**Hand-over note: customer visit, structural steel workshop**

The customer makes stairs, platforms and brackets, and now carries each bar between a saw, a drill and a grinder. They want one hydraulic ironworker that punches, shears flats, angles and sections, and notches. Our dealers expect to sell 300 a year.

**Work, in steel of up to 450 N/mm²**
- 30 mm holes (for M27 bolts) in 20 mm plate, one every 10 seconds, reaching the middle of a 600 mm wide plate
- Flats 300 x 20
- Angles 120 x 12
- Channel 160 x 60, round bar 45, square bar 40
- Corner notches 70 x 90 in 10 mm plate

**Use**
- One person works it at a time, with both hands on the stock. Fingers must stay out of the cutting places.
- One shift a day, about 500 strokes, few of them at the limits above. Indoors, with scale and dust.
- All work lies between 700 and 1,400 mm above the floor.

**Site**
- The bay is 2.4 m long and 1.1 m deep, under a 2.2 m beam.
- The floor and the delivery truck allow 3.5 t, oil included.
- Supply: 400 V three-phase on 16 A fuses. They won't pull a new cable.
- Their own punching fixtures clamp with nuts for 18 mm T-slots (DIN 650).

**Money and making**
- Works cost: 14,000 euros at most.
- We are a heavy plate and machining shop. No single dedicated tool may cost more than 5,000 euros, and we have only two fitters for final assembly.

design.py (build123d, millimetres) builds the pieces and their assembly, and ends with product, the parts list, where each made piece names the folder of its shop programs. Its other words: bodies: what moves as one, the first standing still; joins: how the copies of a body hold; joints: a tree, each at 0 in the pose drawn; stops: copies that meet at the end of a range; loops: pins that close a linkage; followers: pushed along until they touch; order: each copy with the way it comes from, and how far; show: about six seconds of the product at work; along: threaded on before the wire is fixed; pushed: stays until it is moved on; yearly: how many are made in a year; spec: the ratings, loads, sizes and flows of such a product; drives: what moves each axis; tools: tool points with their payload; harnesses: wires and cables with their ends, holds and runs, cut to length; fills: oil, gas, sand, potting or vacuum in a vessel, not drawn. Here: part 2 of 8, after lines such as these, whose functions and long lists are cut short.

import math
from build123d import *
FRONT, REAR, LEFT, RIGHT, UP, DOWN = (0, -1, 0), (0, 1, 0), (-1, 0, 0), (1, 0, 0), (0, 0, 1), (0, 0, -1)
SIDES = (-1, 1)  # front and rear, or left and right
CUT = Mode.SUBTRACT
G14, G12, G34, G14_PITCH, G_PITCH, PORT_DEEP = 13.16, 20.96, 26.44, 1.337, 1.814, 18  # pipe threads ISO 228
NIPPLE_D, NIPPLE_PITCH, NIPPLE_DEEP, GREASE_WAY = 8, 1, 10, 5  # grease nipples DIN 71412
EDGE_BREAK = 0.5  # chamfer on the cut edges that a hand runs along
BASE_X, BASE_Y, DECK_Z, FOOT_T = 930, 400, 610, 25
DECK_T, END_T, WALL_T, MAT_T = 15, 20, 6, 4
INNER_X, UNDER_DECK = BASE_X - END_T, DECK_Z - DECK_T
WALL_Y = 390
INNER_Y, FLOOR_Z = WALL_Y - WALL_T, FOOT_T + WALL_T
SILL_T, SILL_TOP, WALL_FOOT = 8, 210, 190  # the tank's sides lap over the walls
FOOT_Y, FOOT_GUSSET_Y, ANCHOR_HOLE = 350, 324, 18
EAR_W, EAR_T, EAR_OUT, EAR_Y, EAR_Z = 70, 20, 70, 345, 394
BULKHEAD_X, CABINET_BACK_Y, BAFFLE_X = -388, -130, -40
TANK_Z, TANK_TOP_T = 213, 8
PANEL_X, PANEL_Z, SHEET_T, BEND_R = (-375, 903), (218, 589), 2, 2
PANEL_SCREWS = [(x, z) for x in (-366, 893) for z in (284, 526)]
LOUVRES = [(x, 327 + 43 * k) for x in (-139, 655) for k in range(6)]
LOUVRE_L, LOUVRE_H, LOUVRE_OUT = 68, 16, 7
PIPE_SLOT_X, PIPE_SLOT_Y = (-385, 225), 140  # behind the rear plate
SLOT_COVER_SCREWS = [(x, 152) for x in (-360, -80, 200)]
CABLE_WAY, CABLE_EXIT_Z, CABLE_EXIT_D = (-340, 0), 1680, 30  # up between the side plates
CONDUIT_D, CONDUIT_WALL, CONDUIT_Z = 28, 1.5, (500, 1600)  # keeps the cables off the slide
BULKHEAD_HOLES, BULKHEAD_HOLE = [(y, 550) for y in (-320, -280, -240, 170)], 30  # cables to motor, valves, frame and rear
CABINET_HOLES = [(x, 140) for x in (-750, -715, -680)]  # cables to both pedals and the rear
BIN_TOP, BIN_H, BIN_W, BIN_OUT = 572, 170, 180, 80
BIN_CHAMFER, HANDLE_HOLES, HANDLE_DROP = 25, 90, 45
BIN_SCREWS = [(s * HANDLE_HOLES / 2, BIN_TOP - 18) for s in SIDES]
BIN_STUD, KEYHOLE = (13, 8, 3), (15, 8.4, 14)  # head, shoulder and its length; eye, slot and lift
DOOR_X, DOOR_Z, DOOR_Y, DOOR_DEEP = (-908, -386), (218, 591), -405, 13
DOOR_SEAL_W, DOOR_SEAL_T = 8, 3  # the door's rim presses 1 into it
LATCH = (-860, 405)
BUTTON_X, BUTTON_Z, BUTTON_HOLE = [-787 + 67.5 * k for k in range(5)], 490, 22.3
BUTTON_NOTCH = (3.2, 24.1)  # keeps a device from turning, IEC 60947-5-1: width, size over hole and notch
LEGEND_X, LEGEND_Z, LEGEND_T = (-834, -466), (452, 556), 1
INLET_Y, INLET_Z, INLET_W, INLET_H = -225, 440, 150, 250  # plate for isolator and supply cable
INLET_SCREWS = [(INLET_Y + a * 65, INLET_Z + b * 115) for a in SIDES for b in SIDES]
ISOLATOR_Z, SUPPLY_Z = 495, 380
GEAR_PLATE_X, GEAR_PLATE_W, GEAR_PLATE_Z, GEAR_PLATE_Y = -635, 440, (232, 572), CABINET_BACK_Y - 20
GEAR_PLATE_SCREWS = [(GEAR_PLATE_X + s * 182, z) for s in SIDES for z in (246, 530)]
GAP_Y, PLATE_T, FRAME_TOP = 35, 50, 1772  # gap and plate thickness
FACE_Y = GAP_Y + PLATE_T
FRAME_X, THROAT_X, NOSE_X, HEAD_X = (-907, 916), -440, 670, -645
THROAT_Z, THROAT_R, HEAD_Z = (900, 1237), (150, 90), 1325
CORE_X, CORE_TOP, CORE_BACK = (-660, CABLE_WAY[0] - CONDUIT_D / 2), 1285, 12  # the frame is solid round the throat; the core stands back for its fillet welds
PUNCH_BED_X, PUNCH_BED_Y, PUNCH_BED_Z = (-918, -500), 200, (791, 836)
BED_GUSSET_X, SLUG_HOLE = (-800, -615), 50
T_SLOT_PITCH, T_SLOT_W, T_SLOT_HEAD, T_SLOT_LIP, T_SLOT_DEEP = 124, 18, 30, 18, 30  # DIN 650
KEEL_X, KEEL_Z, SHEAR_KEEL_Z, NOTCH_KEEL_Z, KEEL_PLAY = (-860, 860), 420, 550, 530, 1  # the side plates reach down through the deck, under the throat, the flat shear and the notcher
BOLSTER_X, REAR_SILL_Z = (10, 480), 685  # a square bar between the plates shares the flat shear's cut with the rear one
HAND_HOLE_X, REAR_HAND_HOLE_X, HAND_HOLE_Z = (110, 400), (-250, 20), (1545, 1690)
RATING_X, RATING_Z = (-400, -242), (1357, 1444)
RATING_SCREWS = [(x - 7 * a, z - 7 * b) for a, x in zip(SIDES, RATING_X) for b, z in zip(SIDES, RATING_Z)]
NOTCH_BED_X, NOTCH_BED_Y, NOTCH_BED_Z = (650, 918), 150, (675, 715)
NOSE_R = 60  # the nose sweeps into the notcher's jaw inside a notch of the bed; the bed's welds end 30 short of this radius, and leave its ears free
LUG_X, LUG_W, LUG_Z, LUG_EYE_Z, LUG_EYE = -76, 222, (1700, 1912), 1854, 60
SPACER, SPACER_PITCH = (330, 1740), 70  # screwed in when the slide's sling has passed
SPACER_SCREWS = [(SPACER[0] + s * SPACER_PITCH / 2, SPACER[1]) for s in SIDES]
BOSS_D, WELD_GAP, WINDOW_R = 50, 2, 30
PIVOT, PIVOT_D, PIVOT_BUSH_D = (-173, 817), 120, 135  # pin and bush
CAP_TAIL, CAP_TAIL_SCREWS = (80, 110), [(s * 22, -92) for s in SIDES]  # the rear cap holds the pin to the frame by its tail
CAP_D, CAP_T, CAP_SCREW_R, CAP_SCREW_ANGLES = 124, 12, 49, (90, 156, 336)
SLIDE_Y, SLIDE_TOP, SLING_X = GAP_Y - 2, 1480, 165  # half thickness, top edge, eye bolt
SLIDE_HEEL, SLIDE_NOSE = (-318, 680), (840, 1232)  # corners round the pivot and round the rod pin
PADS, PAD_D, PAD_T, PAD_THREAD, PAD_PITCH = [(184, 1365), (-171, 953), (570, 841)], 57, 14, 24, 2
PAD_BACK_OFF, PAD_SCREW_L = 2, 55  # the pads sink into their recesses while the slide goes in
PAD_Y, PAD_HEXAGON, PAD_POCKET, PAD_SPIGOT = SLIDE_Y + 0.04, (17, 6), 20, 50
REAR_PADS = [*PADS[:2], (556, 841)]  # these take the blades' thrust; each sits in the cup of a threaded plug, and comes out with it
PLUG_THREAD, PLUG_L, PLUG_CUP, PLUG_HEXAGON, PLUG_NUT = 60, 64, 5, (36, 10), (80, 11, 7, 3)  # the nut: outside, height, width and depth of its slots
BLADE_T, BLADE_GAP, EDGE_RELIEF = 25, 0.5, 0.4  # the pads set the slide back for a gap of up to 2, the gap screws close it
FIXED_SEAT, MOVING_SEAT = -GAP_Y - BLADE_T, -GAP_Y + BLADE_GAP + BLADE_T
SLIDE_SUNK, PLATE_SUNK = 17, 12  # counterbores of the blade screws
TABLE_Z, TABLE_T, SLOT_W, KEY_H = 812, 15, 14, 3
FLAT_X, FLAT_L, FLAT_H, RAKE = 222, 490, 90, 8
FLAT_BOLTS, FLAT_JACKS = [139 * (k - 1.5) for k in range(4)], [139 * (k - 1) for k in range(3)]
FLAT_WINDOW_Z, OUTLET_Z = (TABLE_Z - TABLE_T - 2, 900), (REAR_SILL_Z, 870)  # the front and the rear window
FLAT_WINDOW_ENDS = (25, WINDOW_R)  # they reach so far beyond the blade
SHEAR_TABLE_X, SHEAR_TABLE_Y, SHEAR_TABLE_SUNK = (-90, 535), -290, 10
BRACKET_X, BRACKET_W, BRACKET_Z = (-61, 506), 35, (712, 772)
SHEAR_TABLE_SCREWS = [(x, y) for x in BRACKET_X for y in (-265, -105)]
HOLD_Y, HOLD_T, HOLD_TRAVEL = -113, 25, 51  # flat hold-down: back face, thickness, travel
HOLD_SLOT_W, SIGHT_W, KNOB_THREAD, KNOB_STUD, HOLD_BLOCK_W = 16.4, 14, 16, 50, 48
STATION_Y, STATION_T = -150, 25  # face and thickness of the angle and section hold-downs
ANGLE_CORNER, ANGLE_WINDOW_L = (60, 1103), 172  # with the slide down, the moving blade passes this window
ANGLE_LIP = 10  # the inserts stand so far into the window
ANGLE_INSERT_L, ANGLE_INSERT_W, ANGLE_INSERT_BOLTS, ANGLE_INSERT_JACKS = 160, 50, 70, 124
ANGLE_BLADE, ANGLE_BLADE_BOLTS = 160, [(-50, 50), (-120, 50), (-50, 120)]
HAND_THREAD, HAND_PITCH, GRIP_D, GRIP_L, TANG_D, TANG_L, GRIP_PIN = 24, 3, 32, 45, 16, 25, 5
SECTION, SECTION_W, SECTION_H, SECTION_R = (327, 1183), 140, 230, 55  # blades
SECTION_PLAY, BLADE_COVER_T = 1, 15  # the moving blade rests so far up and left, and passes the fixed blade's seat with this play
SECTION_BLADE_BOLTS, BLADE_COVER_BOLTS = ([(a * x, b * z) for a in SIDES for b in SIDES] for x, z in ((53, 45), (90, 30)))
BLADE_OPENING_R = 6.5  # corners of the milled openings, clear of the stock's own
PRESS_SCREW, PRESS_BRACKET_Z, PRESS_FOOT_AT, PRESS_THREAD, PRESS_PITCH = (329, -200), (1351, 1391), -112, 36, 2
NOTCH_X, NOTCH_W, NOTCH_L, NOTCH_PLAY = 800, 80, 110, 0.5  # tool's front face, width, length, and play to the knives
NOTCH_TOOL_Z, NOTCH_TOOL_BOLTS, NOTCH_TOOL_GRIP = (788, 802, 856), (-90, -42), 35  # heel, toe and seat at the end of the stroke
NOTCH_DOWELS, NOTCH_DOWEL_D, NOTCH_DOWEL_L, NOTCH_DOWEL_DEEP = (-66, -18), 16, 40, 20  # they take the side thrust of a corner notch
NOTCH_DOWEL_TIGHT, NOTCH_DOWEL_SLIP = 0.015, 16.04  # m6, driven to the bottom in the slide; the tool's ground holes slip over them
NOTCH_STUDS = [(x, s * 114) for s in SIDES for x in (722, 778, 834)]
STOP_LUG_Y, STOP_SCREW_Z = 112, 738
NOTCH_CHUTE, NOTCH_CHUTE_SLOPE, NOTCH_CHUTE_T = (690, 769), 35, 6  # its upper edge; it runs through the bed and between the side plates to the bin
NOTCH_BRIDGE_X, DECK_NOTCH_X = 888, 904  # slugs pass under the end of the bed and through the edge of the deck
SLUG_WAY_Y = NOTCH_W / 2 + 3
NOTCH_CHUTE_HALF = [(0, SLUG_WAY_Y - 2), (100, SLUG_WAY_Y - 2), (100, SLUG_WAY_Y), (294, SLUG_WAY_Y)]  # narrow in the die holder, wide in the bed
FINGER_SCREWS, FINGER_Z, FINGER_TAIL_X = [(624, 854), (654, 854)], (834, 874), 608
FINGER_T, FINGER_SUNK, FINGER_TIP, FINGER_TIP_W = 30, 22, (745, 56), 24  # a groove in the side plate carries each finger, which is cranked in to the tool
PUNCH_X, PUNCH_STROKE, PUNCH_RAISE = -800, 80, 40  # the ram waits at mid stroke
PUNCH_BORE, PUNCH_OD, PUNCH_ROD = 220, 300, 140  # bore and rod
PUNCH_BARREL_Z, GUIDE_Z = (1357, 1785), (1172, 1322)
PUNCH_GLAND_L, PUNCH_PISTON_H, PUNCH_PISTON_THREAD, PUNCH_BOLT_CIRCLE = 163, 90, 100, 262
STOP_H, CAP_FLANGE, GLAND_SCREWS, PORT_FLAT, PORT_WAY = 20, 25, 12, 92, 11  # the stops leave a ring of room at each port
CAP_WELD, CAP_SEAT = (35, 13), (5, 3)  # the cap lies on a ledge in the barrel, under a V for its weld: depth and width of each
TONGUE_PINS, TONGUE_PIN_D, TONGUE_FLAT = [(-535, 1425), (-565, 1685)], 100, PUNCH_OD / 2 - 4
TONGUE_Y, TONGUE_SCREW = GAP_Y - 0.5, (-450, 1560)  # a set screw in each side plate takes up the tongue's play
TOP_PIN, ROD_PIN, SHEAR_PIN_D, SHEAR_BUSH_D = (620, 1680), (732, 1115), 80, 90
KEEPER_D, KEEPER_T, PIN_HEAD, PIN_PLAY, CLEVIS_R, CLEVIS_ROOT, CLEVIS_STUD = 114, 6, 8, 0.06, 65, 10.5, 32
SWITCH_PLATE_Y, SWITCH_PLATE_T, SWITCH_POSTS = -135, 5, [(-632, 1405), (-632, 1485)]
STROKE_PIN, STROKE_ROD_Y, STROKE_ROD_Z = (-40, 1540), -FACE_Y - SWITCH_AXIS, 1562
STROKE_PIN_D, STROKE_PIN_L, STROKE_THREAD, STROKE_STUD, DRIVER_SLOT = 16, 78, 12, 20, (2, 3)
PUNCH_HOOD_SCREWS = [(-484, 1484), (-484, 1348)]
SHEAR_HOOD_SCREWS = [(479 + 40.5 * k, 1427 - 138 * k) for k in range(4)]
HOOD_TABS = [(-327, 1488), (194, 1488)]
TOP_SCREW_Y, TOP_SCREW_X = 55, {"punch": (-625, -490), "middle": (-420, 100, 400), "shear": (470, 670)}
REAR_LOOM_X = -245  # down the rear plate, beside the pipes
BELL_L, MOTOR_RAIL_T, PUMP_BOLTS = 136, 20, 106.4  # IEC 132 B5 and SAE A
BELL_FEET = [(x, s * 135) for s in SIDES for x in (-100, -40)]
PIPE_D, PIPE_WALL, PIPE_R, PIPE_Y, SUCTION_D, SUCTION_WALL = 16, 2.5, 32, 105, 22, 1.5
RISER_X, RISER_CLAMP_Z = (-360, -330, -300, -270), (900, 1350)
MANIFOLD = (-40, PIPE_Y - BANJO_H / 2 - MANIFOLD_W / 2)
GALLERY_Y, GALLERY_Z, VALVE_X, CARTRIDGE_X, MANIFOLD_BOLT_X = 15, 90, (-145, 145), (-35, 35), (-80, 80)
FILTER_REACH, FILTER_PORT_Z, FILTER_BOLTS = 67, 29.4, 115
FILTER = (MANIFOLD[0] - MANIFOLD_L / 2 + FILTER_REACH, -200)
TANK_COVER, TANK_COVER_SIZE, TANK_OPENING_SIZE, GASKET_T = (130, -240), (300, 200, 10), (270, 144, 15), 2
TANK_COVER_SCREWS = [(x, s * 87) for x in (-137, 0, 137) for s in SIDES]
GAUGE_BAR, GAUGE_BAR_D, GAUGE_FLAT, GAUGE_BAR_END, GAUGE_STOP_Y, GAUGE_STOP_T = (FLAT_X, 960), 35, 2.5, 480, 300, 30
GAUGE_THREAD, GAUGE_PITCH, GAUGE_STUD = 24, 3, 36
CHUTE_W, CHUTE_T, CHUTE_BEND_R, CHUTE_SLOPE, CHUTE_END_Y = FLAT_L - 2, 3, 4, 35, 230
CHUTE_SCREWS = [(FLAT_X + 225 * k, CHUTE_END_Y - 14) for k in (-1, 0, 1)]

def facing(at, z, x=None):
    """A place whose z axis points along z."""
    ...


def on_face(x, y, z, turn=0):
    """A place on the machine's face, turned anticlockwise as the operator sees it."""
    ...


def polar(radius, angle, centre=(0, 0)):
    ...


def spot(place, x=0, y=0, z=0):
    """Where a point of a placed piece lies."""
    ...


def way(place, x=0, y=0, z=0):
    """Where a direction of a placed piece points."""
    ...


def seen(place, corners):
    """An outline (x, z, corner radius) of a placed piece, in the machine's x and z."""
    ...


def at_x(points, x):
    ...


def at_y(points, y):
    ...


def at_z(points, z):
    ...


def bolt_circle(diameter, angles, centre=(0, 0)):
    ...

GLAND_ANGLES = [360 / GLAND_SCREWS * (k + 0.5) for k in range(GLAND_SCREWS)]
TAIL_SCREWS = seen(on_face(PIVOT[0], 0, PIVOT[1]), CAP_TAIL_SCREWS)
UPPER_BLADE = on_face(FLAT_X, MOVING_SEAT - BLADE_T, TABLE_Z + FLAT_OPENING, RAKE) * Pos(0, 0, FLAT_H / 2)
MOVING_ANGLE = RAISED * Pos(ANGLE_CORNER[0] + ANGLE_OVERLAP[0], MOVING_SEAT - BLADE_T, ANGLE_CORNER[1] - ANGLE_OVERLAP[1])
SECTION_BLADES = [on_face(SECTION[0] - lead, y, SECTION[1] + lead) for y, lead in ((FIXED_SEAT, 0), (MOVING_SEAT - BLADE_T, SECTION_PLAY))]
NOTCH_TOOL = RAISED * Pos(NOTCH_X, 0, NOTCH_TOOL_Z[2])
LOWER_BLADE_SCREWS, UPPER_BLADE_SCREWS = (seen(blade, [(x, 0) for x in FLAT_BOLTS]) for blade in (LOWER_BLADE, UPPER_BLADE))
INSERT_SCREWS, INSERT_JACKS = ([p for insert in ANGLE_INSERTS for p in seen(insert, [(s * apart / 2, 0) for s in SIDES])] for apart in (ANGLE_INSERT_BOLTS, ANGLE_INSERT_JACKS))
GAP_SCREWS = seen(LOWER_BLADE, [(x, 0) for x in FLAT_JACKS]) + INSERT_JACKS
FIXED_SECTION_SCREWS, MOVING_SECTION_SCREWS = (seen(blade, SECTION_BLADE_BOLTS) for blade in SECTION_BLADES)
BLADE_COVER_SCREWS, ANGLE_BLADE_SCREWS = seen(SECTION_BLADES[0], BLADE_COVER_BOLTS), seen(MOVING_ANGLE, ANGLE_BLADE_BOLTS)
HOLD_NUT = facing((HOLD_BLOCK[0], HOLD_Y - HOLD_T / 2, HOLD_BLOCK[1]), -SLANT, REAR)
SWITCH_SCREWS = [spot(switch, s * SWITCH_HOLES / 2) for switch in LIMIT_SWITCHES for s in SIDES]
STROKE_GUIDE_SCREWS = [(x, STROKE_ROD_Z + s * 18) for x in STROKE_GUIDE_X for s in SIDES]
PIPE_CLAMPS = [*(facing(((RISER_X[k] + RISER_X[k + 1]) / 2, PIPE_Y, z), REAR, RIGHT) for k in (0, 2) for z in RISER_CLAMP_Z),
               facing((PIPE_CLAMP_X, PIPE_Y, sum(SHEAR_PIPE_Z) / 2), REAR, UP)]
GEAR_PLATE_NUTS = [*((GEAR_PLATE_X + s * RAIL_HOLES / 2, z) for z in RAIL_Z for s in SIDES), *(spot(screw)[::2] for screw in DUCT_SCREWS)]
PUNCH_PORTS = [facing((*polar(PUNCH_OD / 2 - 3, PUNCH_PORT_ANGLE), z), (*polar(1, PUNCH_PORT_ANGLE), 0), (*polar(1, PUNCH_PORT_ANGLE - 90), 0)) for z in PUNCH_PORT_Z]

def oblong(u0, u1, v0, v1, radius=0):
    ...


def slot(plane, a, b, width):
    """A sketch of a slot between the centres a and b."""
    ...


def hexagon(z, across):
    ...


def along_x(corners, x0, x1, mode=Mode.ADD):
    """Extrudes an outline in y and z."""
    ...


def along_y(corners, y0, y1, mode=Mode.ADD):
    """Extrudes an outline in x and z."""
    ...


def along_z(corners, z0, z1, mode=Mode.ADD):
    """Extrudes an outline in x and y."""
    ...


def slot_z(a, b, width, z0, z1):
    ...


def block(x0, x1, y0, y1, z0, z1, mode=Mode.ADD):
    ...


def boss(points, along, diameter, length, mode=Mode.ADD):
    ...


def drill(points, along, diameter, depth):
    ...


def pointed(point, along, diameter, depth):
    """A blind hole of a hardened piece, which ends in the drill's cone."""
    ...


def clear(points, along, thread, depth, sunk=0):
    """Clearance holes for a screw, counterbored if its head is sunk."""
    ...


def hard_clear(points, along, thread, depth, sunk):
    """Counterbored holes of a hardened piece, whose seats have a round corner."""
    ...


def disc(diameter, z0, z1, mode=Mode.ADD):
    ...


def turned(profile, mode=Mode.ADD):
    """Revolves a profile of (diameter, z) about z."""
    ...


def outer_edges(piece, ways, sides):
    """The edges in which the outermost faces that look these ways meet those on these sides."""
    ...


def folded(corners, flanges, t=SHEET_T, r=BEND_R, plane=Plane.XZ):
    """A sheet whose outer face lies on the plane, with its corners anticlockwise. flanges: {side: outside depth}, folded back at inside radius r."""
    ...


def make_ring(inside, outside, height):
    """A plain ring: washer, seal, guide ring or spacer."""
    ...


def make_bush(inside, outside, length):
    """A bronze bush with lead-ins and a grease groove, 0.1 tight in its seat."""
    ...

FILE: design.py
def end_plate(plate, outward):
    block(0, END_T, -BASE_Y, BASE_Y, FOOT_T, UNDER_DECK)
    chamfer(outer_edges(plate, [LEFT, RIGHT], [FRONT, REAR]) + outer_edges(plate, [outward], [DOWN]), EDGE_BREAK)
    drill(at_x(BIN_SCREWS, 0), RIGHT, 6, END_T)


def make_left_end_plate():
    with BuildPart() as plate:
        end_plate(plate, LEFT)
        along_x(oblong(INLET_Y - 50, INLET_Y + 50, INLET_Z - 100, INLET_Z + 100, 12), 0, END_T, CUT)
        drill(at_x(INLET_SCREWS, 0), RIGHT, 6, END_T)
    return plate.part


def make_right_end_plate():
    with BuildPart() as plate:
        end_plate(plate, RIGHT)
    return plate.part


def make_bulkhead():
    with BuildPart() as plate:
        block(0, WALL_T, -INNER_Y, INNER_Y, FLOOR_Z, UNDER_DECK)
        block(0, WALL_T, -WALL_Y, WALL_Y, FLOOR_Z, WALL_FOOT)
        along_x(oblong(-FACE_Y - KEEL_PLAY, FACE_Y + KEEL_PLAY, KEEL_Z - 10, DECK_Z, 10), 0, WALL_T, CUT)
        along_x(oblong(130, 340, 260, 490, 40), 0, WALL_T, CUT)  # gives a hand to the cables behind the cabinet
        drill(at_x(BULKHEAD_HOLES, 0), RIGHT, BULKHEAD_HOLE, WALL_T)
    return plate.part


def make_cabinet_back():
    with BuildPart() as plate:
        block(-INNER_X, BULKHEAD_X, 0, WALL_T, FLOOR_Z, UNDER_DECK)
        drill(at_y(GEAR_PLATE_SCREWS, 0), REAR, 6, WALL_T)
        drill(at_y(CABINET_HOLES, 0), REAR, 20, WALL_T)
    return plate.part


def make_tank_baffle():
    with BuildPart() as plate:
        block(0, WALL_T, -WALL_Y, 200, 0, 150)  # returning oil goes round its rear end
    return plate.part


COVER_OUTLINE, TANK_OPENING = (oblong(-length / 2, length / 2, -width / 2, width / 2, radius) for length, width, radius in (TANK_COVER_SIZE, TANK_OPENING_SIZE))


def make_tank_top():
    x, y = TANK_COVER
    with BuildPart() as top:
        block(BULKHEAD_X + WALL_T, INNER_X, -INNER_Y, INNER_Y, -TANK_TOP_T, 0)
        along_z([(x + u, y + v, radius) for u, v, radius in TANK_OPENING], -TANK_TOP_T, 0, CUT)
        drill([(x + u, y + v, 0) for u, v in TANK_COVER_SCREWS], DOWN, 8, TANK_TOP_T)
        drill([(*FILTER, 0)], DOWN, 89, TANK_TOP_T)
        drill([(FILTER[0], FILTER[1] + s * FILTER_BOLTS / 2, 0) for s in SIDES], DOWN, 8, TANK_TOP_T)
        drill([(MANIFOLD[0] + u, MANIFOLD[1], 0) for u in MANIFOLD_BOLT_X], DOWN, 8, TANK_TOP_T)
    return top.part


def make_motor_rail():
    with BuildPart() as rail:
        block(-125, -5, -25, 25, 0, MOTOR_RAIL_T)
        drill([(x, 0, 0) for x, y in BELL_FEET if y > 0], UP, 12, MOTOR_RAIL_T)
    return rail.part


def make_deck():
    with BuildPart() as deck:
        block(-BASE_X, BASE_X, -BASE_Y, BASE_Y, -DECK_T, 0)
        chamfer(outer_edges(deck, [UP, DOWN], [FRONT, REAR]) + outer_edges(deck, [UP], [LEFT, RIGHT]), EDGE_BREAK)
        for s in SIDES:
            block(KEEL_X[0] - KEEL_PLAY, KEEL_X[1] + KEEL_PLAY, s * (GAP_Y - KEEL_PLAY / 2), s * (FACE_Y + KEEL_PLAY / 2), -DECK_T, 0, CUT)
        block(BULKHEAD_X + 10, PIPE_SLOT_X[1], FACE_Y, PIPE_SLOT_Y, -DECK_T, 0, CUT)
        drill([(*CABLE_WAY, 0)], DOWN, CONDUIT_D + KEEL_PLAY, DECK_T)
        block(DECK_NOTCH_X, BASE_X, -SLUG_WAY_Y - KEEL_PLAY, SLUG_WAY_Y + KEEL_PLAY, -DECK_T, 0, CUT)
        drill(at_z(SLOT_COVER_SCREWS + CHUTE_SCREWS, 0), DOWN, 6, DECK_T)
    return deck.part


def make_slot_cover():
    with BuildPart() as cover:
        along_z(oblong(PIPE_SLOT_X[0] - 5, PIPE_SLOT_X[1] + 10, FACE_Y + 2, PIPE_SLOT_Y + 24, 3), 0, SHEET_T)
        for x in RISER_X:
            slot_z((x, FACE_Y), (x, PIPE_Y), PIPE_D + 3, 0, SHEET_T)
        slot_z((REAR_LOOM_X, FACE_Y), (REAR_LOOM_X, PIPE_Y - 10), 16, 0, SHEET_T)
        clear(at_z(SLOT_COVER_SCREWS, 0), UP, 6, SHEET_T)
    return cover.part


def make_foot():
    with BuildPart() as foot:
        along_z([(-33, -55), (12, -55), (68, -32), (68, 32), (12, 55), (-33, 55)], 0, FOOT_T)
        drill([(36, 0, 0)], UP, ANCHOR_HOLE, FOOT_T)  # anchor bolt M16
    return foot.part


def make_foot_gusset():
    with BuildPart() as gusset:
        along_y([(0, 0), (66, 0), (66, 8), (6, 92), (0, 92)], -6, 6)
    return gusset.part


def make_lifting_ear():
    with BuildPart() as ear:
        block(0, EAR_OUT, -EAR_W / 2, EAR_W / 2, -EAR_T / 2, EAR_T / 2)
    return ear.part


def make_mat(notched=False):
    """Ribbed matting, cut from the roll; the rear one is notched round the pipes and the chute."""
    near = FACE_Y + 9
    ribs = [p for y in range(BASE_Y - 14, near + 6, -20) for p in ((y + 4, MAT_T), (y, MAT_T - 0.8), (y - 4, MAT_T))]
    with BuildPart() as mat:
        along_x([(near, MAT_T), (near, 0), (BASE_Y, 0), (BASE_Y, MAT_T), *ribs], -BASE_X, BASE_X)
        if notched:
            block(PIPE_SLOT_X[0] - 7, PIPE_SLOT_X[1] + 12, 0, PIPE_SLOT_Y + 30, 0, MAT_T, CUT)
            block(FLAT_X - CHUTE_W / 2 - 2, FLAT_X + CHUTE_W / 2 + 2, 0, CHUTE_END_Y + 2, 0, MAT_T, CUT)
    return mat.part


def make_louvre():
    """A hood that stands out along its lower edge and falls to the other three."""
    half, low = LOUVRE_L / 2, -LOUVRE_H / 2
    with BuildPart() as louvre:
        along_x([(0, low), (-LOUVRE_OUT, low), (0, -low)], -half, half)
        along_z([(-half, 0), (LOUVRE_OUT - half, -LOUVRE_OUT), (half - LOUVRE_OUT, -LOUVRE_OUT), (half, 0)], low, -low, Mode.INTERSECT)
    return louvre.part


def make_louvred_panel(side=-1):
    """Each louvre is lanced along its lower edge and pressed outward."""
    louvre = make_louvre()
    with BuildPart() as panel:
        along_y(oblong(*PANEL_X, *PANEL_Z), -SHEET_T, 0)
        with Locations(*at_y(LOUVRES, -SHEET_T)):
            add(louvre)
        with Locations(*at_y(LOUVRES, 0)):
            add(louvre, mode=CUT)
        clear(at_y(PANEL_SCREWS, 0), FRONT, 6, SHEET_T)
        if side > 0:
            mirror(about=Plane.XZ, mode=Mode.REPLACE)
    return panel.part


def make_scrap_bin():
    """Front and sides, folded from one strip."""
    half, t, r, c = BIN_W / 2, SHEET_T, BEND_R, BIN_CHAMFER
    inset = t * math.tan(math.radians(22.5))
    outer = [(0, half), (BIN_OUT - c, half, r + t), (BIN_OUT, half - c, r + t)]
    inner = [(BIN_OUT - t, half - c - inset, r), (BIN_OUT - c - inset, half - t, r), (0, half - t)]
    other = lambda corners: [(x, -y, *rest) for x, y, *rest in reversed(corners)]
    with BuildPart() as scrap_bin:
        along_z([*outer, *other(outer), *other(inner), *inner], -BIN_H, 0)
        clear([(BIN_OUT, s * HANDLE_HOLES / 2, -HANDLE_DROP) for s in SIDES], LEFT, 6, t)
    return scrap_bin.part


def make_bin_floor():
    """Floor and back, welded in between the bin's sides. It hangs by two keyholes."""
    eye, width, lift = KEYHOLE
    t, half, out, c = SHEET_T, BIN_W / 2 - SHEET_T, BIN_OUT - SHEET_T, BIN_CHAMFER - 1
    with BuildPart() as floor:
        folded([(0, -half), (out - c, -half), (out, c - half), (out, half - c), (out - c, half), (0, half)], {5: BIN_H}, plane=Plane((0, 0, 0), RIGHT, DOWN))
        for y, z in BIN_SCREWS:
            top = z + BIN_H - BIN_TOP - (width - BIN_STUD[1]) / 2
            extrude(slot(Plane.YZ, (y, top), (y, top - lift), width), t, dir=RIGHT, mode=CUT)
            drill([(0, y, top - lift)], RIGHT, eye, t)
    return floor.part


# ---------------------------------------------------------------- cabinet

def device_holes(points, along, depth):
    """Notched holes for 22 mm devices, IEC 60947-5-1."""
    width, size = BUTTON_NOTCH
    drill(points, along, BUTTON_HOLE, depth)
    with Locations(*[facing(p, along, UP) for p in points]):
        Box(size - BUTTON_HOLE / 2, width, depth, align=(Align.MIN, Align.CENTER, Align.MIN), mode=CUT)


def make_door():
    with BuildPart() as door:
        folded([c[:2] for c in oblong(*DOOR_X, *DOOR_Z)], dict.fromkeys(range(4), DOOR_DEEP))
        device_holes([(x, 0, BUTTON_Z) for x in BUTTON_X], REAR, SHEET_T)
        drill(at_y([LATCH], 0), REAR, BUTTON_HOLE, SHEET_T)
    return door.part


def make_door_seal():
    (left, right), (low, high), w = DOOR_X, DOOR_Z, DOOR_SEAL_W
    with BuildPart() as seal:
        block(left, right, -DOOR_SEAL_T, 0, low, high)
        block(left + w, right - w, -DOOR_SEAL_T, 0, low + w, high - w, CUT)
    return seal.part


def make_legend_plate():
    with BuildPart() as plate:
        along_y(oblong(*LEGEND_X, *LEGEND_Z, 3), -LEGEND_T, 0)
        device_holes([(x, 0, BUTTON_Z) for x in BUTTON_X], FRONT, LEGEND_T)
    return plate.part


def make_inlet_plate():
    with BuildPart() as plate:
        along_x(oblong(INLET_Y - INLET_W / 2, INLET_Y + INLET_W / 2, INLET_Z - INLET_H / 2, INLET_Z + INLET_H / 2, 4), -SHEET_T, 0)
        clear(at_x(INLET_SCREWS, 0), LEFT, 6, SHEET_T)
        device_holes([(0, INLET_Y, ISOLATOR_Z)], LEFT, SHEET_T)
        drill([(0, INLET_Y, SUPPLY_Z)], LEFT, 25.4, SHEET_T)
    return plate.part


def make_gear_plate():
    with BuildPart() as plate:
        along_y(oblong(GEAR_PLATE_X - GEAR_PLATE_W / 2, GEAR_PLATE_X + GEAR_PLATE_W / 2, *GEAR_PLATE_Z, 4), -SHEET_T, 0)
        clear(at_y(GEAR_PLATE_SCREWS, 0), FRONT, 6, SHEET_T)
        clear(at_y(GEAR_PLATE_NUTS, 0), FRONT, 5, SHEET_T)
    return plate.part


# ---------------------------------------------------------------- frame

def angle_outline(corners):
    """An outline that is measured from the corner of the angle shear."""
    return seen(on_face(ANGLE_CORNER[0], 0, ANGLE_CORNER[1]), corners)


def section_outline(over=0):
    """A section blade's outline, so much larger on each side."""
    u, v = SECTION_W / 2 + over, SECTION_H / 2 + over
    return oblong(-u, u, -v, v, SECTION_R)


KEEL = [(KEEL_X[0], DECK_Z), (KEEL_X[0], UNDER_DECK - 15), (-600, KEEL_Z, 150), (-380, KEEL_Z, 150), (-230, 520, 200), (-60, SHEAR_KEEL_Z, 200),
        (470, SHEAR_KEEL_Z, 200), (560, NOTCH_KEEL_Z, 150), (770, NOTCH_KEEL_Z, 150), (KEEL_X[1], UNDER_DECK - 15), (KEEL_X[1], DECK_Z)]
THROAT_SLOPE = math.tan(math.radians(30))
JAW_ROOT_X = THROAT_X - THROAT_Z[0] + PUNCH_BED_Z[0]  # the throat sweeps into the jaw at 45 degrees, inside a notch of the bed
BED_NOTCH_X = JAW_ROOT_X - 66  # the bed's welds end short of that radius
THROAT = [(THROAT_X, THROAT_Z[1], THROAT_R[1]), (THROAT_X, THROAT_Z[0], THROAT_R[0]), (JAW_ROOT_X, PUNCH_BED_Z[0], THROAT_R[0])]
THROAT_BROW = (THROAT_X - (HEAD_Z - THROAT_Z[1]) / THROAT_SLOPE, HEAD_Z)
SIDE_PLATE = [(FRAME_X[0], DECK_Z), *KEEL, (FRAME_X[1], DECK_Z), (FRAME_X[1], NOTCH_BED_Z[0]), (NOSE_X, NOTCH_BED_Z[0], NOSE_R), (NOSE_X, 930),
              (490, 1580, 72), (715, 1616, 40), (715, FRAME_TOP, 30),  # ear for the shear cylinder
              (HEAD_X, FRAME_TOP), (HEAD_X, HEAD_Z), THROAT_BROW, *THROAT, (FRAME_X[0], PUNCH_BED_Z[0])]
CORE_EDGE = [(*polar(CORE_BACK / math.cos(math.radians(turn / 2)), out, (x, z)), radius + CORE_BACK) for (x, z, radius), turn, out in zip(THROAT, (60, 45, 45), (30, -22.5, -67.5))]
THROAT_CORE = [(BED_NOTCH_X - 5, PUNCH_BED_Z[0] - CORE_BACK), (BED_NOTCH_X - 5 - CORE_BACK, PUNCH_BED_Z[0]), (CORE_X[0], PUNCH_BED_Z[0]), (CORE_X[0], 755), (-470, 715),
               (CORE_X[1], 830), (CORE_X[1], 1230), (-400, CORE_TOP), (CORE_EDGE[0][0] - (CORE_TOP - CORE_EDGE[0][1]) / THROAT_SLOPE, CORE_TOP), *CORE_EDGE]
FINGER_SEAT = oblong(FINGER_TAIL_X - 7, NOSE_X + 20, FINGER_Z[0] - 0.1, FINGER_Z[1] + 0.1, 6.5)
NOTCH_CHUTE_AT = on_face(NOTCH_CHUTE[0], 0, NOTCH_CHUTE[1], -NOTCH_CHUTE_SLOPE)
SLUG_WAY = seen(NOTCH_CHUTE_AT, oblong(130, 310, -NOTCH_CHUTE_T, 75, 11))  # widens the gap between the side plates for the notcher's slugs
HAND_HOLE = oblong(*HAND_HOLE_X, *HAND_HOLE_Z, 70)
SECTION_SEAT = seen(SECTION_BLADES[1], section_outline(SECTION_PLAY))
FRONT_FLAT_X, REAR_FLAT_X = ([FLAT_X + s * (FLAT_L / 2 + beyond) for s in SIDES] for beyond in FLAT_WINDOW_ENDS)
ANGLE_WINDOW = angle_outline([(-ANGLE_WINDOW_L, -ANGLE_LIP, WINDOW_R), (ANGLE_LIP, -ANGLE_LIP, 30),  # an angle's heel just clears this corner
                              (ANGLE_LIP, ANGLE_WINDOW_L, WINDOW_R), (-ANGLE_WINDOW_L, ANGLE_WINDOW_L, 30)])
FRONT_WINDOWS = [oblong(*FRONT_FLAT_X, *FLAT_WINDOW_Z, 52), ANGLE_WINDOW, HAND_HOLE]
REAR_WINDOWS = [oblong(*REAR_FLAT_X, *OUTLET_Z, WINDOW_R),  # offcuts move with the slide
                angle_outline(oblong(-ANGLE_INSERT_L, 60, -45, ANGLE_INSERT_L, 30)), seen(SECTION_BLADES[0], oblong(-72, 115, -175, 102, 70)),
                HAND_HOLE, oblong(*REAR_HAND_HOLE_X, *HAND_HOLE_Z, 70)]
FIXED_BLADE_SEATS = [oblong(FLAT_X - FLAT_L / 2 - 12, FLAT_X + FLAT_L / 2 + 12, TABLE_Z - FLAT_H, TABLE_Z + 20, 11),
                     angle_outline([(-ANGLE_INSERT_L - 10, -ANGLE_INSERT_W, 9), (ANGLE_INSERT_W, -ANGLE_INSERT_W, 9), (ANGLE_INSERT_W, ANGLE_INSERT_L + 10, 9),
                                    (-20, ANGLE_INSERT_L + 10, 9), (-20, 20), (-ANGLE_INSERT_L - 10, 20, 9)])]
STROKE_SLOT = seen(on_face(STROKE_PIN[0], 0, STROKE_PIN[1], -15), oblong(-17, 120, -13, 13, 11))


def side_plate(side, windows):
    """What both side plates have; side is -1 for the front one."""
    inner, outer, inward = side * GAP_Y, side * FACE_Y, (0, -side, 0)
    along_y(SIDE_PLATE, *sorted((inner, outer)))
    for window in windows:
        along_y(window, *sorted((inner, outer)), CUT)
    drill(at_y([PIVOT], outer), inward, PIVOT_D, PLATE_T)
    drill(at_y([TOP_PIN], outer), inward, SHEAR_PIN_D, PLATE_T)
    drill(at_y(TONGUE_PINS, outer), inward, TONGUE_PIN_D, PLATE_T)
    drill(at_y([TONGUE_SCREW], outer), inward, 16, PLATE_T)
    clear(at_y(SPACER_SCREWS, outer), inward, 12, PLATE_T)
    along_y(SLUG_WAY, *sorted((inner, side * SLUG_WAY_Y)), CUT)
    along_y(FINGER_SEAT, *sorted((outer, outer - side * FINGER_SUNK)), CUT)
    drill(at_y(FINGER_SCREWS, outer), inward, 12, PLATE_T)
    drill(at_y(PUNCH_HOOD_SCREWS + SHEAR_HOOD_SCREWS + HOOD_TABS[side > 0:], outer), inward, 6, 16)
    drill([(x, side * TOP_SCREW_Y, FRAME_TOP) for row in TOP_SCREW_X.values() for x in row], DOWN, 6, 16)


def make_front_plate():
    with BuildPart() as plate:
        side_plate(-1, [*FRONT_WINDOWS, SECTION_SEAT, STROKE_SLOT])
        drill(at_y(PADS, -FACE_Y), REAR, PAD_THREAD, PLATE_T)
        drill(at_y(PADS, -GAP_Y), FRONT, PAD_D, PAD_T + 1)
        for seat in FIXED_BLADE_SEATS:
            along_y(seat, FIXED_SEAT, -GAP_Y, CUT)
        clear(at_y(LOWER_BLADE_SCREWS, -FACE_Y), REAR, 16, PLATE_T)
        drill(at_y(GAP_SCREWS, -FACE_Y), REAR, 12, PLATE_T)
        clear(at_y(INSERT_SCREWS, -FACE_Y), REAR, 12, PLATE_T, sunk=PLATE_SUNK)
        drill(at_y(BLADE_COVER_SCREWS, -FACE_Y), REAR, 12, 28)
        drill(at_y(STROKE_GUIDE_SCREWS + SWITCH_POSTS, -FACE_Y), REAR, 6, 16)
        drill(SWITCH_SCREWS[4:] + at_y(RATING_SCREWS, -FACE_Y), REAR, 4, 14)
        drill([(CABLE_WAY[0], -FACE_Y, CABLE_EXIT_Z)], REAR, CABLE_EXIT_D, PLATE_T)  # cables to the switches and the lamp
    return plate.part

def make_rear_plate():
    with BuildPart() as plate:
        side_plate(1, REAR_WINDOWS)
        drill(at_y(REAR_PADS, FACE_Y), FRONT, PLUG_THREAD, PLATE_T)
        drill([spot(clamp, z=FACE_Y - PIPE_Y) for clamp in PIPE_CLAMPS], FRONT, 8, 22)
        drill(at_y([GAUGE_BAR], FACE_Y), FRONT, GAUGE_THREAD, PLATE_T)
        drill(at_y(TAIL_SCREWS, FACE_Y), FRONT, 10, 25)
    return plate.part


def make_throat_core():
    with BuildPart() as core:
        along_y(THROAT_CORE, -GAP_Y, GAP_Y)
    return core.part


def make_cable_conduit():
    return make_ring(CONDUIT_D - 2 * CONDUIT_WALL, CONDUIT_D, CONDUIT_Z[1] - CONDUIT_Z[0])


def make_rating_plate():
    with BuildPart() as plate:
        along_y(oblong(*RATING_X, *RATING_Z, 3), -LEGEND_T, 0)
        clear(at_y(RATING_SCREWS, 0), FRONT, 4, LEGEND_T)
    return plate.part


def make_frame_spacer():
    with BuildPart() as spacer:
        Box(120, 2 * GAP_Y, 50)
        drill([(s * SPACER_PITCH / 2, -GAP_Y, 0) for s in SIDES], REAR, 12, 30)
        drill([(s * SPACER_PITCH / 2, GAP_Y, 0) for s in SIDES], FRONT, 12, 30)
    return spacer.part


def make_blade_bolster():
    with BuildPart() as bolster:
        block(*BOLSTER_X, -GAP_Y, GAP_Y, -2 * GAP_Y, 0)
    return bolster.part


def make_lifting_lug():
    half, (low, high) = LUG_W / 2, LUG_Z
    with BuildPart() as lug:
        along_y([(-half, low), (half, low), (half, high - 33), (half - 58, high), (58 - half, high), (-half, high - 33)], -GAP_Y, GAP_Y)
        drill([(0, -GAP_Y, LUG_EYE_Z)], REAR, LUG_EYE, 2 * GAP_Y)
    return lug.part


def make_slug_chute():
    with BuildPart() as chute:
        block(0, 215, -GAP_Y, GAP_Y, 0, WALL_T)
    return chute.part


T_SLOT_HALF = [(T_SLOT_W / 2 + EDGE_BREAK, 10), (T_SLOT_W / 2 + EDGE_BREAK, 0), (T_SLOT_W / 2, -EDGE_BREAK),
               (T_SLOT_W / 2, -T_SLOT_LIP), (T_SLOT_HEAD / 2, -T_SLOT_LIP), (T_SLOT_HEAD / 2, -T_SLOT_DEEP)]
T_SLOTS = [[(k * T_SLOT_PITCH + s * y, z) for s in SIDES for y, z in T_SLOT_HALF[::-s]] for k in (-1, 0, 1)]


def make_punch_bed():
    thick = PUNCH_BED_Z[1] - PUNCH_BED_Z[0]
    with BuildPart() as bed:
        block(*PUNCH_BED_X, -PUNCH_BED_Y, PUNCH_BED_Y, -thick, 0)
        chamfer(outer_edges(bed, [UP, DOWN], [FRONT, REAR, LEFT, RIGHT]), EDGE_BREAK)
        block(BED_NOTCH_X, PUNCH_BED_X[1], -FACE_Y - WELD_GAP, FACE_Y + WELD_GAP, -thick, 0, CUT)
        for section in T_SLOTS:  # T-slot 18, DIN 650
            along_x(section, *PUNCH_BED_X, CUT)
        drill([(PUNCH_X, 0, 0)], DOWN, SLUG_HOLE, thick)  # slugs fall through
    return bed.part


def make_bed_gusset():
    with BuildPart() as gusset:
        along_x([(0, 0), (105, 0), (105, -8), (8, -95), (0, -95)], -10, 10)
    return gusset.part


def make_notch_bed():
    thick = NOTCH_BED_Z[1] - NOTCH_BED_Z[0]
    with BuildPart() as bed:
        block(*NOTCH_BED_X, -NOTCH_BED_Y, NOTCH_BED_Y, -thick, 0)
        block(NOTCH_BED_X[0], NOSE_X + NOSE_R + WELD_GAP, -FACE_Y - 1, FACE_Y + 1, -thick, 0, CUT)
        block(NOTCH_BED_X[0], NOTCH_BRIDGE_X, -SLUG_WAY_Y, SLUG_WAY_Y, -thick, 0, CUT)
        drill(at_z(NOTCH_STUDS, 0), DOWN, 16, thick)
    return bed.part


def make_notch_chute():
    """Leads the slugs from under the knives out to the bin."""
    with BuildPart() as chute:
        along_z([(x, s * y) for s in SIDES for x, y in NOTCH_CHUTE_HALF[::-s]], -NOTCH_CHUTE_T, 0)
    return chute.part


def make_stop_lug():
    with BuildPart() as lug:
        block(-20, 0, -25, 25, NOTCH_BED_Z[0] + 10 - STOP_SCREW_Z, 19)
        drill([(0, 0, 0)], LEFT, 16, 20)
    return lug.part


def make_table_bracket():
    with BuildPart() as bracket:
        block(-BRACKET_W / 2, BRACKET_W / 2, SHEAR_TABLE_Y + 3, -FACE_Y, BRACKET_Z[0] - BRACKET_Z[1], 0)
        drill([(0, y, 0) for x, y in SHEAR_TABLE_SCREWS[:2]], DOWN, 10, 26)
    return bracket.part


def make_hold_down_boss():
    return make_ring(20, BOSS_D, -STATION_Y - STATION_T - FACE_Y)


def make_knob_boss():
    return make_ring(KNOB_THREAD, BOSS_D, -HOLD_Y - FACE_Y)


def make_boss_rib():
    """Stiffens a boss of the angle hold-down; x runs away from the boss."""
    with BuildPart() as rib:
        along_y([(BOSS_D / 2, 0), (85, 0), (85, 25), (65, 40), (BOSS_D / 2, 40)], -15, 15)
    return rib.part


def make_screw_block():
    half = HOLD_BLOCK_W / 2
    with BuildPart() as nut:
        block(-half, -FACE_Y - HOLD_NUT.position.Y, -half, half, -half, half)
        disc(HAND_THREAD, -half, half, CUT)
    return nut.part


def make_press_bracket():
    x, y = PRESS_SCREW
    with BuildPart() as bracket:
        along_z([(230, -FACE_Y), (230, y - 38, 6), (416, y - 38, 6), (416, -FACE_Y)], PRESS_BRACKET_Z[0] - PRESS_BRACKET_Z[1], 0)
        drill([(x, y, 0)], DOWN, PRESS_THREAD, PRESS_BRACKET_Z[1] - PRESS_BRACKET_Z[0])
    return bracket.part


def make_bracket_rib():
    with BuildPart() as rib:
        along_x([(0, 0), (-85, 0), (-85, 12), (-30, 60), (0, 60)], -15, 15)
    return rib.part


# ---------------------------------------------------------------- shear slide and blades

SLIDE_OUTLINE = [(*SLIDE_HEEL, 125), (-95, SLIDE_HEEL[1], 100),
                 *seen(UPPER_BLADE, [(-FLAT_L / 2 - 22, 2 - FLAT_H / 2, 110), (FLAT_L / 2 + 38, 4 - FLAT_H / 2, 20)]),
                 (515, 795, 10), (615, 795, 10), *seen(NOTCH_TOOL, [(-NOTCH_L - 42, 0, 45), (-2, 0), (-2, 30, 20)]),
                 (SLIDE_NOSE[0], 1055, 60), (*SLIDE_NOSE, 85), (577, 1128, 145), (440, SLIDE_TOP, 140),
                 (20, SLIDE_TOP, 30), *((STROKE_PIN[0] - 28 * s, STROKE_PIN[1] + 28, 15) for s in SIDES), (-110, 1440, 60), (SLIDE_HEEL[0], 1330, 150)]
SLIDE_WINDOWS = [seen(MOVING_ANGLE, [(4 - ANGLE_BLADE, -50, 25), (60, -50, 12), (60, ANGLE_BLADE - 4, 30), (-5, ANGLE_BLADE - 4, 25), (-5, 5, 12), (4 - ANGLE_BLADE, 5, 25)]),
                 seen(SECTION_BLADES[1], oblong(-39, 39, -103, 103, 38))]
MOVING_BLADE_SEATS = [seen(UPPER_BLADE, oblong(-FLAT_L / 2 - 12, FLAT_L / 2 + 12, -FLAT_H / 2 - 20, FLAT_H / 2, 11)),
                      seen(MOVING_ANGLE, oblong(-ANGLE_BLADE, 20, -20, ANGLE_BLADE, 11)),
                      seen(SECTION_BLADES[1] * Pos(0.1, 0, -0.1), section_outline(0.1))]


def make_shear_slide():
    with BuildPart() as slide:
        along_y(SLIDE_OUTLINE, -SLIDE_Y, SLIDE_Y)
        drill(at_y([PIVOT], -SLIDE_Y), REAR, PIVOT_BUSH_D, 2 * SLIDE_Y)
        drill(at_y([ROD_PIN], -SLIDE_Y), REAR, SHEAR_BUSH_D, 2 * SLIDE_Y)
        for window in SLIDE_WINDOWS:
            along_y(window, -SLIDE_Y, SLIDE_Y, CUT)
        for seat in MOVING_BLADE_SEATS:
            along_y(seat, -SLIDE_Y, MOVING_SEAT, CUT)
        clear(at_y(UPPER_BLADE_SCREWS, SLIDE_Y), FRONT, 16, 2 * SLIDE_Y, sunk=SLIDE_SUNK)
        clear(at_y(ANGLE_BLADE_SCREWS + MOVING_SECTION_SCREWS, SLIDE_Y), FRONT, 12, 2 * SLIDE_Y, sunk=SLIDE_SUNK)
        drill([spot(NOTCH_TOOL, x) for x in NOTCH_TOOL_BOLTS], way(NOTCH_TOOL, z=1), 16, 34)
        drill([spot(NOTCH_TOOL, x) for x in NOTCH_DOWELS], way(NOTCH_TOOL, z=1), NOTCH_DOWEL_D, NOTCH_DOWEL_DEEP)
        drill(at_y([STROKE_PIN], -SLIDE_Y), REAR, STROKE_THREAD, 28)
        drill([(SLING_X, 0, SLIDE_TOP)], DOWN, 20, 42)
    return slide.part


def make_pivot_bush():
    return make_bush(PIVOT_D, PIVOT_BUSH_D, 2 * SLIDE_Y)


def make_pivot_pin():
    d = PIVOT_D - PIN_PLAY
    with BuildPart() as pin:
        turned([(0, -FACE_Y), (d - 4, -FACE_Y), (d, 5 - FACE_Y), (d, FACE_Y - 5), (d - 4, FACE_Y), (0, FACE_Y)])
        disc(NIPPLE_D, -5, FACE_Y, CUT)  # grease way
        drill([(0, 0, 0)], LEFT, GREASE_WAY, d / 2)
        for s in SIDES:
            for x, z in bolt_circle(2 * CAP_SCREW_R, CAP_SCREW_ANGLES):
                pointed((x, -z, s * FACE_Y), (0, 0, -s), 10, 25)
    return pin.part


def make_front_pivot_cap():
    with BuildPart() as cap:
        boss([(0, -CAP_T / 2, 0)], REAR, CAP_D, CAP_T)
        chamfer(cap.edges().filter_by(GeomType.CIRCLE), 1)
        clear(at_y(bolt_circle(2 * CAP_SCREW_R, CAP_SCREW_ANGLES), -CAP_T / 2), REAR, 10, CAP_T)
    return cap.part


def make_rear_pivot_cap():
    width, length = CAP_TAIL
    with BuildPart() as cap:
        boss([(0, -CAP_T / 2, 0)], REAR, CAP_D, CAP_T)
        along_y(oblong(-width / 2, width / 2, -length, 0, 12), -CAP_T / 2, CAP_T / 2)
        clear(at_y(bolt_circle(2 * CAP_SCREW_R, CAP_SCREW_ANGLES) + CAP_TAIL_SCREWS, -CAP_T / 2), REAR, 10, CAP_T)
        drill([(0, -CAP_T / 2, 0)], REAR, NIPPLE_D, CAP_T)
    return cap.part


def make_wear_pad():
    d, spigot, shoulder = PAD_D - 0.1, PAD_SPIGOT - 0.1, PAD_T - PLUG_CUP - 0.5
    with BuildPart() as pad:
        turned([(GREASE_WAY, 0), (d - 2, 0), (d, 1), (d, shoulder), (spigot, shoulder), (spigot, PAD_T - 1), (spigot - 2, PAD_T), (GREASE_WAY, PAD_T)])
        disc(PAD_POCKET, 0, 1, CUT)  # grease pocket
    return pad.part


def pad_screw(thread, length, spanner, point):
    """What pad screw and pad plug share; point is the profile up to the thread."""
    across, head = spanner
    turned([(GREASE_WAY, 0), *point, (thread, length - head), (GREASE_WAY, length - head)])
    extrude(hexagon(length - head, across), head)
    disc(GREASE_WAY, 0, length, CUT)
    disc(NIPPLE_D, length - NIPPLE_DEEP, length, CUT)


def make_pad_screw():
    with BuildPart() as screw:
        pad_screw(PAD_THREAD, PAD_SCREW_L, PAD_HEXAGON, [(PAD_THREAD - 4, 0), (PAD_THREAD, 2)])
    return screw.part


def make_pad_plug():
    """Carries a rear pad in its cup."""
    with BuildPart() as plug:
        pad_screw(PLUG_THREAD, PLUG_L, PLUG_HEXAGON, [(PAD_SPIGOT, 0), (PAD_SPIGOT, -PLUG_CUP), (PLUG_THREAD - 3, -PLUG_CUP), (PLUG_THREAD, 1.5 - PLUG_CUP)])
    return plug.part


def make_flat_blade():
    """Four cutting edges; the same blade serves above and below."""
    with BuildPart() as blade:
        block(-FLAT_L / 2, FLAT_L / 2, 0, BLADE_T, -FLAT_H / 2, FLAT_H / 2)
        drill([(x, 0, 0) for x in FLAT_BOLTS], REAR, 16, BLADE_T)
    return blade.part


def make_angle_insert():
    with BuildPart() as insert:
        block(-ANGLE_INSERT_L / 2, ANGLE_INSERT_L / 2, 0, BLADE_T, -ANGLE_INSERT_W / 2, ANGLE_INSERT_W / 2)
        drill([(s * ANGLE_INSERT_BOLTS / 2, 0, 0) for s in SIDES], REAR, 12, BLADE_T)
    return insert.part


ANGLE_BLADE_OUTLINE = [(0, 0, 12), (0, ANGLE_BLADE), (12 - ANGLE_BLADE, ANGLE_BLADE), (-ANGLE_BLADE, ANGLE_BLADE - 12), (-ANGLE_BLADE, 0)]
CHANNEL_OPENING = [*oblong(-33, 33, -83, 83, BLADE_OPENING_R), (-33, 69, BLADE_OPENING_R), (17, 63, 8), (17, -63, 8), (-33, -69, BLADE_OPENING_R)]
SQUARE_OPENING, ROUND_OPENING = oblong(-25, 25, -80, -30, BLADE_OPENING_R), (0, 20, 53)  # the round one: x, z, diameter
STOCK_WAY = oblong(-37, 37, -87, 87, 10)
NOTCH_TOOL_OUTLINE = [(-NOTCH_L, NOTCH_TOOL_Z[0] - NOTCH_TOOL_Z[2]), (0, NOTCH_TOOL_Z[1] - NOTCH_TOOL_Z[2]), (-2, 0), (-NOTCH_L, 0)]


def make_angle_blade():
    """Its rounded tip seats in the angle's root; both edges are relieved toward the back."""
    size = ANGLE_BLADE
    with BuildPart() as blade:
        along_y(ANGLE_BLADE_OUTLINE, 0, BLADE_T)
        along_z([(0, 0), (0, BLADE_T), (-EDGE_RELIEF, BLADE_T)], 0, size, CUT)
        along_x([(0, 0), (BLADE_T, 0), (BLADE_T, EDGE_RELIEF)], -size, 0, CUT)
        drill(at_y(ANGLE_BLADE_BOLTS, 0), REAR, 12, BLADE_T)
    return blade.part


def make_section_blade(opening=CHANNEL_OPENING):
    """For channel 160 x 60. Both blades are changed from the front, through the fixed blade's seat."""
    with BuildPart() as blade:
        along_y(section_outline(), 0, BLADE_T)
        along_y(opening, 0, BLADE_T, CUT)
        drill(at_y(SECTION_BLADE_BOLTS, 0), REAR, 12, BLADE_T)
    return blade.part


def make_bar_blade():
    """For round 50 and square 45; this pair takes the place of the channel blades."""
    with BuildPart() as blade:
        add(make_section_blade(SQUARE_OPENING))
        drill(at_y([ROUND_OPENING[:2]], 0), REAR, ROUND_OPENING[2], BLADE_T)
    return blade.part


def make_blade_spacer():
    """Backs the fixed section blade; it is faced to give the blades their gap."""
    thick = PLATE_T - BLADE_T
    with BuildPart() as spacer:
        along_y(section_outline(-SECTION_PLAY), -thick, 0)
        along_y(STOCK_WAY, -thick, 0, CUT)
        clear(at_y(SECTION_BLADE_BOLTS, 0), FRONT, 12, thick)
    return spacer.part


def make_blade_cover():
    u, v = BLADE_COVER_BOLTS[-1][0] + 15, SECTION_H / 2 + 15
    with BuildPart() as cover:
        along_y(oblong(-u, u, -v, v, SECTION_R), -BLADE_COVER_T, 0)
        along_y(STOCK_WAY, -BLADE_COVER_T, 0, CUT)
        clear(at_y(SECTION_BLADE_BOLTS + BLADE_COVER_BOLTS, 0), FRONT, 12, BLADE_COVER_T)
    return cover.part


def make_notch_tool():
    """The raked underside enters the die heel first; front and sides are relieved."""
    (heel, _, top), half = NOTCH_TOOL_Z, NOTCH_W / 2
    with BuildPart() as tool:
        along_y(NOTCH_TOOL_OUTLINE, -half, half)
        for s in SIDES:
            along_x([(s * half, heel - top), (s * half, 0), (s * (half - EDGE_RELIEF), 0)], -NOTCH_L, 0, CUT)
        hard_clear([(x, 0, heel - top) for x in NOTCH_TOOL_BOLTS], UP, 16, top - heel, sunk=top - heel - NOTCH_TOOL_GRIP)
        for x in NOTCH_DOWELS:
            pointed((x, 0, 0), DOWN, NOTCH_DOWEL_SLIP, NOTCH_DOWEL_DEEP)
    return tool.part


# ---------------------------------------------------------------- cylinders

def port(place, depth):
    """A G1/2 port on a flat that is milled across the barrel, drilled through to the bore."""
    with Locations(facing(spot(place), way(place, z=1), UP)):
        Box(PORT_FLAT, 120, 10, align=(Align.CENTER, Align.CENTER, Align.MIN), mode=CUT)
    drill([spot(place)], way(place, z=-1), G12, PORT_DEEP)
    drill([spot(place)], way(place, z=-1), PORT_WAY, depth)


def make_barrel(bore, outside, ends, circle, thread, ports):
    low, high = ends
    with BuildPart() as barrel:
        turned([(bore + 4, low), (outside - 3, low), (outside, low + 1.5), (outside, high), (bore, high), (bore, low + 6)])
        drill(at_z(bolt_circle(circle, GLAND_ANGLES), low), UP, thread, 2.25 * thread)
        for place in ports:
            port(place, (outside - bore) / 2 + 2)
    return barrel.part


CAP_ROOT_Z, CAP_RIM = PUNCH_BARREL_Z[1] - CAP_WELD[0], PUNCH_BORE + 2 * CAP_SEAT[1]
CAP_LEDGE_Z = CAP_ROOT_Z - CAP_SEAT[0]


def make_punch_barrel():
    with BuildPart() as barrel:
        add(make_barrel(PUNCH_BORE, PUNCH_OD, PUNCH_BARREL_Z, PUNCH_BOLT_CIRCLE, 16, PUNCH_PORTS))
        block(TONGUE_FLAT, PUNCH_OD, -PUNCH_OD, PUNCH_OD, *PUNCH_BARREL_Z, CUT)  # the tongue is welded to this flat
        turned([(0, CAP_LEDGE_Z), (CAP_RIM + 0.2, CAP_LEDGE_Z), (CAP_RIM + 0.2, CAP_ROOT_Z), (CAP_RIM + 2 * CAP_WELD[1], PUNCH_BARREL_Z[1]), (0, PUNCH_BARREL_Z[1])], CUT)
    return barrel.part
